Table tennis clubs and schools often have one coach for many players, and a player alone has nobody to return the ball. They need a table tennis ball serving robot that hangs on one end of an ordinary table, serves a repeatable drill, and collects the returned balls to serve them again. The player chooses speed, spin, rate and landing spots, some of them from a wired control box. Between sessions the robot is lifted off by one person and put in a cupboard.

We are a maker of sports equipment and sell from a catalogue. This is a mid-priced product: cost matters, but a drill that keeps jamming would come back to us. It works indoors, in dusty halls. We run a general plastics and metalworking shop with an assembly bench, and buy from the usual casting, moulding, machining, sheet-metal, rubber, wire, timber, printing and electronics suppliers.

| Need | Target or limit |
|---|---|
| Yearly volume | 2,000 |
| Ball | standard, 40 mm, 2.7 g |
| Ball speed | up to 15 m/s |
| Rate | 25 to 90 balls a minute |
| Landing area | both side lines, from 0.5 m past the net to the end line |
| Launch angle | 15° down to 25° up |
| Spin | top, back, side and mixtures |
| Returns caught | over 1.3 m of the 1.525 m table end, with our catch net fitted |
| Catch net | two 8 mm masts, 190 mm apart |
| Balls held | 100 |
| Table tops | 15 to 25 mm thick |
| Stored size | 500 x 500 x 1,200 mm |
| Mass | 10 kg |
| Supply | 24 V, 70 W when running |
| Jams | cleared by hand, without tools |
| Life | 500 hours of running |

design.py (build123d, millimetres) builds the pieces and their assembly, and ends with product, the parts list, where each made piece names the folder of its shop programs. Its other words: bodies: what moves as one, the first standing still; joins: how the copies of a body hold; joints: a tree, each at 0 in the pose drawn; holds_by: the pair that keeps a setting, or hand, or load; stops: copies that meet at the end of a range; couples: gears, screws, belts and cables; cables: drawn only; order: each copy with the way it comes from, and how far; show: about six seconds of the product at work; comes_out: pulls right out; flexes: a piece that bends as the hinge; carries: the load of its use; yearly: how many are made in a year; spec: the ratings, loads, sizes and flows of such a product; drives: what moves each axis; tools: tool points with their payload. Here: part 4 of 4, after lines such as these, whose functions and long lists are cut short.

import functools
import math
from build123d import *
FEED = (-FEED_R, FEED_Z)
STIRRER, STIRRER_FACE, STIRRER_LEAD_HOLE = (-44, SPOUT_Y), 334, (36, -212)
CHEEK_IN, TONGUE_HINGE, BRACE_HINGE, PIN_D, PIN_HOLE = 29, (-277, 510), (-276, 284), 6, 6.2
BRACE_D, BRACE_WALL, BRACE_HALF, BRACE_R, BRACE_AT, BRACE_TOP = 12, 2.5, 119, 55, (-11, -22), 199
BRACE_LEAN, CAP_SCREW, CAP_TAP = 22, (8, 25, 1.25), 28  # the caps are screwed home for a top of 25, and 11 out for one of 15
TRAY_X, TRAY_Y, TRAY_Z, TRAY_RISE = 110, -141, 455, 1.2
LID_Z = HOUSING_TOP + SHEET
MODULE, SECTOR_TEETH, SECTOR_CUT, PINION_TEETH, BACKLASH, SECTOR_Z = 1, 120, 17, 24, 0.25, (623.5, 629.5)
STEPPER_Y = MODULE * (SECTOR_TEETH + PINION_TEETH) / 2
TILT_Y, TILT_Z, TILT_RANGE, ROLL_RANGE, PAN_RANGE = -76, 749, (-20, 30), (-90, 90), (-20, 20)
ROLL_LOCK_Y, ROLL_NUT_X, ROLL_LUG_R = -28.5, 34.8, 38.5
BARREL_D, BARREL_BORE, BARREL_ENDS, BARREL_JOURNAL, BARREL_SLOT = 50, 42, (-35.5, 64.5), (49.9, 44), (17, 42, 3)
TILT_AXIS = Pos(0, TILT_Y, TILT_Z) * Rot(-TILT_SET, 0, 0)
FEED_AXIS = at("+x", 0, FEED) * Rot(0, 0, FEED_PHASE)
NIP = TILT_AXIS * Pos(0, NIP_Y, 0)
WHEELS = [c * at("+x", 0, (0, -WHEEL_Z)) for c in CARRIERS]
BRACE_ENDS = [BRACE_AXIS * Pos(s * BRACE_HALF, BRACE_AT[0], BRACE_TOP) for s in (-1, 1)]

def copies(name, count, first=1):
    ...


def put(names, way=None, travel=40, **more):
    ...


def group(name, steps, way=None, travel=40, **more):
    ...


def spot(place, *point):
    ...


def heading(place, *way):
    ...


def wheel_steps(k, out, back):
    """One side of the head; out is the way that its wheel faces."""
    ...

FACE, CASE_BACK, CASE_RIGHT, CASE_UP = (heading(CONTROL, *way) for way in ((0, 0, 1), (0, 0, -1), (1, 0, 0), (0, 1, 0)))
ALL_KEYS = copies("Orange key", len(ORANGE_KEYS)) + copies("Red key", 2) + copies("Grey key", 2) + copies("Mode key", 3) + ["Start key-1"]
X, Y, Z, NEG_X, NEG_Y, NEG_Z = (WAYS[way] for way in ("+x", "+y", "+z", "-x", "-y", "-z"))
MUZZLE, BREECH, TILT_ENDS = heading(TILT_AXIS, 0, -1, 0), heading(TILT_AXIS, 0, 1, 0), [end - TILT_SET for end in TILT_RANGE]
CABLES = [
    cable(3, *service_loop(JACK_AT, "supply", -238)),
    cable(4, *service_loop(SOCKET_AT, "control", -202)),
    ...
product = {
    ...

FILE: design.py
    "joints": [
        {"name": "feed", "type": "hinge", "on": "frame", "moves": "feed wheel", "at": [0, *FEED], "axis": X},
        {"name": "stir", "type": "hinge", "on": "frame", "moves": "stirrer", "at": [*STIRRER, STIRRER_FACE], "axis": Z},
        {"name": "pan", "type": "hinge", "on": "frame", "moves": "yoke", "at": [0, 0, LID_Z], "axis": Z, "range": PAN_RANGE},
        {"name": "pan motor", "type": "hinge", "on": "frame", "moves": "pinion", "at": [0, STEPPER_Y, LID_Z], "axis": Z},
        {"name": "tilt", "type": "hinge", "on": "yoke", "moves": "ring", "at": [0, TILT_Y, TILT_Z], "axis": NEG_X, "range": TILT_ENDS, "flexes": "Elbow-1", "holds_by": ["Friction washer-1", "Left cheek-1"]},
        {"name": "roll", "type": "hinge", "on": "ring", "moves": "head", "at": spot(TILT_AXIS, 0, ROLL_LOCK_Y, 0), "axis": BREECH, "range": ROLL_RANGE, "holds_by": ["Roll knob-1", "Barrel-1"]},
        {"name": "lower throw", "type": "hinge", "on": "head", "moves": "lower wheel", "at": spot(WHEELS[0], 0, 0, 0), "axis": X},
        {"name": "upper throw", "type": "hinge", "on": "head", "moves": "upper wheel", "at": spot(WHEELS[1], 0, 0, 0), "axis": NEG_X},
        {"name": "tongue fold", "type": "hinge", "on": "frame", "moves": "tongue", "at": [0, *TONGUE_HINGE], "axis": NEG_X, "range": [0, 90], "holds_by": ["Tongue washer-1", "Tongue-1"]},
        {"name": "brace fold", "type": "hinge", "on": "frame", "moves": "brace", "at": [0, *BRACE_HINGE], "axis": X, "range": [-5, BRACE_LEAN], "holds_by": ["Brace washer-1", "Brace lug-1"]},
        *({"name": f"{side} cap", "type": "screw", "on": "brace", "moves": f"{side} cap", "at": spot(BRACE_ENDS[k - 1], 0, 0, 0), "axis": Z, "pitch": CAP_SCREW[2],
           "range": [0, 360 * CAP_SCREW[1] / CAP_SCREW[2]], "comes_out": True, "holds_by": [f"Brace cap-{k}", "Brace-1"]} for side, k in (("left", 1), ("right", 2))),
        {"name": "left fold", "type": "hinge", "on": "frame", "moves": "left tray", "at": [-TRAY_X, TRAY_Y, TRAY_Z], "axis": Y, "range": [0, 89], "holds_by": ["Pivot washer-1", "Tray-1"]},
        {"name": "right fold", "type": "hinge", "on": "frame", "moves": "right tray", "at": [TRAY_X, TRAY_Y, TRAY_Z], "axis": NEG_Y, "range": [0, 89], "holds_by": ["Pivot washer-2", "Tray-2"]},
    ],
    "stops": [
        *({"joint": "tilt", "at": end, "between": ["Tilt ring-1", "Left cheek-1"]} for end in TILT_ENDS),
        *({"joint": "roll", "at": end, "between": ["Spin ring-1", "Tilt ring-1"]} for end in ROLL_RANGE),
        {"joint": "tongue fold", "at": 0, "between": ["Tongue pad-1", "Clamp post-1"]}, {"joint": "tongue fold", "at": 90, "between": ["Tongue-1", "Clamp post-1"]},
        {"joint": "brace fold", "at": -5, "between": ["Brace cap-1", "Front plate-1"]}, {"joint": "brace fold", "at": BRACE_LEAN, "between": ["Brace-1", "Stop bolt-1"]},
        *({"joint": f"{side} cap", "at": 0, "between": [f"Cap screw-{k}", "Brace-1"]} for side, k in (("left", 1), ("right", 2))),
        *({"joint": f"{side} fold", "at": end, "between": [f"Tray-{k}", "Front plate-1"]} for side, k in (("left", 1), ("right", 2)) for end in (0, 89)),
    ],
    "couples": [{"follows": "pan motor", "drive": "pan", "ratio": -SECTOR_TEETH / PINION_TEETH, "between": ["Pan pinion-1", "Pan sector-1"]}],
    # The peaks of the DC motors are those at their drivers' current limits
    "drives": [
        {"joint": "feed", "by": ["Feed gearmotor-1", "Gearmotor shaft-1"], "rated": 1.0, "peak": 2.4, "speed": 180},
        {"joint": "stir", "by": ["Stirrer gearmotor-1", "Stirrer shaft-1"], "rated": 0.2, "peak": 0.6, "speed": 360},
        {"joint": "pan", "by": ["Pan stepper-1", "Stepper shaft-1"], "rated": 0.6, "peak": 0.8, "speed": 160},
        *({"joint": f"{name} throw", "by": [f"Wheel motor-{k}", f"Motor shaft-{k}"], "rated": 0.025, "peak": 0.035, "speed": 36000} for name, k in (("lower", 1), ("upper", 2))),
    ],
    "tools": [{"on": "Barrel-1", "at": spot(NIP, 0, BARREL_ENDS[0], 0), "payload_kg": 0.0027}],
    # Rails: 24 V, 2.8 A running and 4.6 A with every driver at its limit, from the jack of a 5 A adapter, by 10 A plugs and the 0.5 mm2 cores of the control cable
    # through the slow 4 A fuse and the rocker switch, which cuts all drives, back to the main board; 5 V, 0.2 A from its regulator, for both controllers, the digits and the sensors.
    # Each DC motor has a DRV8870 bridge, whose shunt limits the current and is read by the controller, and a 2 A plug:
    # wheel motors 0.9 A, limit 1.3 A, by the forked wheel lead and their own sockets; one that stays at its limit for a second stops the drill.
    # Feed motor 0.4 A, limit 1 A, by its two leads; stirrer motor 0.2 A, limit 0.6 A, by the stirrer lead; both back off when their current shows a jam.
    # Pan stepper: 1.2 A peak a phase, from the A4988, by the stepper lead. Home switch: an input of the main controller, by the home lead.
    # Ball sensor: an input, by its lead; its pulse counts the ball and times the pan, and the feed waits until the head stands.
    # The red key starts and stops the drill over the serial pair of the control cable. There is no brake, encoder or fan.
    # The column's leads go in finished, before the pan drive: their JST PH plugs, 9.8 x 4.5 at most, pass every 12 hole, and the grommets follow.
    "cables": CABLES,
    # Set screws, wheel, motor and carrier screws and the plunger go in with threadlocker, but not the keeper, which opens by hand; the pivot screws, which end in ABS, have a nylon locking patch instead
    "order": [
        put("Deck-1"), put(copies("Deck nut", 6), "-z", 10), put("Deck grommet-1", "+z", 10),
        *group("chassis", [
            put("Chassis-1"), put(copies("Chassis nut", 3), "+x", 10), put(copies("Chassis nut", 3, 4) + copies("Spring nut", 2) + copies("Sensor nut", 2) + copies("Standoff", 4), "-x", 15),
            put("Latch nut-1", "+y", 10), put("Latch nut-2", "-y", 10)], "-z", 60),
        put(copies("Saddle", 6), "+z"), put(copies("Bar", 2), "+z"), put(copies("Bar screw", 6), "-z", 25),
        put("Column foot-1", "+z", 60), put(copies("Foot screw", 4), "+z", 25), put(copies("Foot front screw", 2), "-z", 20),
        put(["Feed gearmotor-1", "Gearmotor shaft-1"], "+x", 60), put(copies("Gearmotor screw", 4), "-x", 15),
        put("Feed shaft-1", "-x", 60), put("Feed set screw-1", heading(FEED_AXIS, 0, 1, 0), 10),
        *group("race", [put("Ball race-1"), put(copies("Race insert", 3), "-x", 15)], "-x", 120),
        put(copies("Race screw", 3), "-x", 60), put("Retaining spring-1", "+x", 40), put(copies("Spring screw", 2), "+x", 10), put("Feed wheel-1", "-x", 60),
        *group("jam plate", [put("Jam plate-1"), put("Feed bush-1", "+x", 10)], "-x", 60), put(copies("Jam screw", 3), "-x", 20),
        put("Ball sensor-1", "+x", 15), put(copies("Sensor screw", 2), "+x", 10),
        put("Main board-1", "+x"), put(copies("Board screw", 4), "+x", 15),
        put("Rear plate-1", "+z", 60), put(copies("Rear plate screw", 2), "+z", 15),
        *group("trough", [
            put("Trough-1"), put(["Stirrer gearmotor-1", "Stirrer shaft-1"], "-z", 110), put(copies("Stirrer screw", 2), "+z", 15),
            *group("stirrer", [put("Stirrer-1"), put("Stirrer fingers-1", "+x", 60), put("Finger set screw-1", "+z", 10)], "+z", 15), put("Stirrer set screw-1", "+y", 10)], "+z", 250),
        put(copies("Trough screw", 2, 3), "+y", 15), put(copies("Trough nut", 2, 3), "-y", 10),
        *group("clamp", [
            put("Clamp post-1"), put("Stop insert-1", "-y", 15), put("Stop bolt-1", "-y", 20),
            *group("front plate", [put("Front plate-1"), put(copies("Pivot insert", 2), "+y", 15), put(copies("Pivot washer", 2), "+y", 10)], "+y", 20), put(copies("Plate screw", 4), "+y", 20)], "-y", 60),
        put(copies("Post screw", 2), "-y", 20), put(copies("Trough screw", 2), "-y", 15), put(copies("Trough nut", 2), "+y", 10),
        *group("tongue", [put("Tongue-1"), put("Tongue pad-1", "+y", 10)], "-y", 30), put(copies("Tongue washer", 2), "-y", 20), put("Hinge pin-1", "-x", 80), put(["Hinge clip-1", "Hinge clip-3"], "-y", 15),
        *group("brace", [put("Brace-1"), put(copies("Brace lug", 2), [0, -BRACE_AT[0], -BRACE_AT[1]], 20),
                         *(step for k in (1, 2) for step in group(f"cap {k}", [put(f"Cap screw-{k}"), put(f"Brace cap-{k}", "+z")], "+z", 35))], "-y", 40),
        put(copies("Brace washer", 2), "-y", 20), put("Hinge pin-2", "-x", 80), put(["Hinge clip-2", "Hinge clip-4"], "-y", 15),
        *group("left block", [put("Left hinge block-1"), put("Pivot insert-3", "-y", 15), put("Pivot washer-3", "-y", 10)], "+y", 30),
        *group("right block", [put("Right hinge block-1"), put("Pivot insert-4", "-y", 15), put("Pivot washer-4", "-y", 10)], "+y", 30), put(copies("Block screw", 4), "-y", 20),
        put("Ball tube-1", "+z", 120), put("Collar screw-1", "-x", 10), put("Collar screw-2", "+x", 10),
        *group("post", [put("Rear post-1"), put("Post grommet-1", "-z", 10), put("Post grommet-2", "+z", 10)], "+z", 120), put("Upright screw-1", "+y", 10),
        put("Pan housing-1", "+z", 150), put("Housing screw-1", "-y", 25), put("Upright screw-2", "+y", 10), put("Lead grip-1", "-z", 10),
        *group("pan drive", [
            put("Motor plate-1"), put("Switch stud-1", "+z", 10), put("Home switch-1", "-z", 15), put("Switch nut-1", "-z", 15), put("Grommet-1", "+z", 10),
            put(["Pan stepper-1", "Stepper shaft-1"], "+z"), put(copies("Stepper screw", 4), "-z", 15), put("Pan pinion-1", "-z", 20), put("Pinion set screw-1", "+y", 10),
            *group("hub", [put("Swivel hub-1"), put("Pan bush-1", "-z", 50)], "+z"), put("Pan sector-1", "-z", 30), put("Sector screw-1", "-x", 15)], "+z", 60),
        put("Stepped cover-1", "+z", 60), put(copies("Cover screw", 4), "-z"), put("Elbow-1", "+z", 30),
        *group("ring", [
            put("Tilt ring-1"), put(["Roll nut-1", "Keeper nut-1"], BREECH, 50), put("Tilt stud-1", "-x", 18), put("Tilt shaft-1", "+x", 31),
            put("Roll bush-1", MUZZLE, 45), put("Friction washer-1", "-x", 30), put("Friction washer-2", "+x", 15)], MUZZLE, 60),
        put("Left cheek-1", "-x", 30), put("Right cheek-1", "+x", 30), put(copies("Cheek screw", 2), "-x", 20), put(copies("Cheek screw", 2, 3), "+x", 20),
        put("Cheek trim-1", "-x", 10), put("Cheek trim-2", "+x", 10),
        put("Tilt washer-1", "-x", 20), put("Disc springs-1", "-x", 20), put("Tilt washer-2", "-x", 20),
        put("Handwheel-1", "-x", 30), put("Dial-1", "-x", 10), put("Handwheel screw-1", "-x", 20), put("Tilt knob-1", "+x", 20),
        *group("head", [
            put("Barrel-1"), put("Spin ring-1", BREECH, 35), put("Ball plunger-1", "+x", 20),
            *group("lower drive", wheel_steps(1, "+x", "-x"), heading(NIP, 0, 0, -1), 60), put(copies("Carrier screw", 2), "-x", 15),
            *group("upper drive", wheel_steps(2, "-x", "+x"), heading(NIP, 0, 0, 1), 60), put(copies("Carrier screw", 2, 3), "+x", 15)], MUZZLE, 40),
        put("Keeper screw-1", heading(TILT_AXIS, 0, 0, -1), 20), put("Roll knob-1", "+x", 30),
        *group("right shell", [put("Right shell-1"), put(["Supply jack-1", "Control socket-1"], "+x", 20), put(["Jack nut-1", "Socket nut-1"], "-x", 20)], "+x", 90),
        put(copies("Shell screw", 3), "+x", 70), put("Left shell-1", "-x", 90), put("Latch screw-1", "-y", 15), put("Latch screw-2", "+y", 15), put(copies("Foot pad", 4), "-z", 10),
        put("Tray-1", "-x", 60), put("Tray-2", "+x", 60),
        put(copies("Pivot washer", 2, 5), "+y", 10), put(copies("Pivot sleeve", 2), "+y", 15), put(copies("Pivot screw", 2), "+y", 20),
        put(copies("Pivot washer", 2, 7), "-y", 10), put(copies("Pivot sleeve", 2, 3), "-y", 15), put(copies("Pivot screw", 2, 3), "-y", 20),
        *group("control box", [
            put("Control case-1"), put("Overlay-1", FACE, 10), put(ALL_KEYS, CASE_BACK),
            *group("panel", [put("Panel board-1"), put(copies("Digit", 3), FACE, 15)], CASE_BACK), put(copies("Panel screw", 6), CASE_BACK),
            put(["Rocker switch-1", "Fuse holder-1"], CASE_RIGHT, 30), put("Fuse nut-1", [-v for v in CASE_RIGHT], 25), put("Strain relief-1", CASE_UP, 15),
            put("Control back-1", CASE_BACK, 15), put(copies("Case screw", 4), CASE_BACK, 20)], "+x", 100),
    ],
    "show": [
        {"move": {"tilt": 16}, "seconds": 0.8},
        {"move": {"pan": -20, "feed": 90, "stir": 360, "lower throw": 1080, "upper throw": 1800}, "seconds": 1.2},
        {"move": {"pan": 20, "feed": 180, "stir": 720, "lower throw": 2160, "upper throw": 3600}, "seconds": 1.4},
        {"move": {"roll": 60, "tilt": -14, "feed": 270, "stir": 1080, "lower throw": 3240, "upper throw": 5400}, "seconds": 1.3},
        {"move": {"pan": 0, "roll": 0, "tilt": 0, "feed": 360, "stir": 1440, "lower throw": 4320, "upper throw": 7200}, "seconds": 1.3},
    ],
    "carries": [{"on": ["Tray-1"], "newtons": 2}, {"on": ["Tray-2"], "newtons": 2}],
    "spec": {"grams": 8000, "size": [1460, None, 850], "volts": 24, "watts": 70},
}
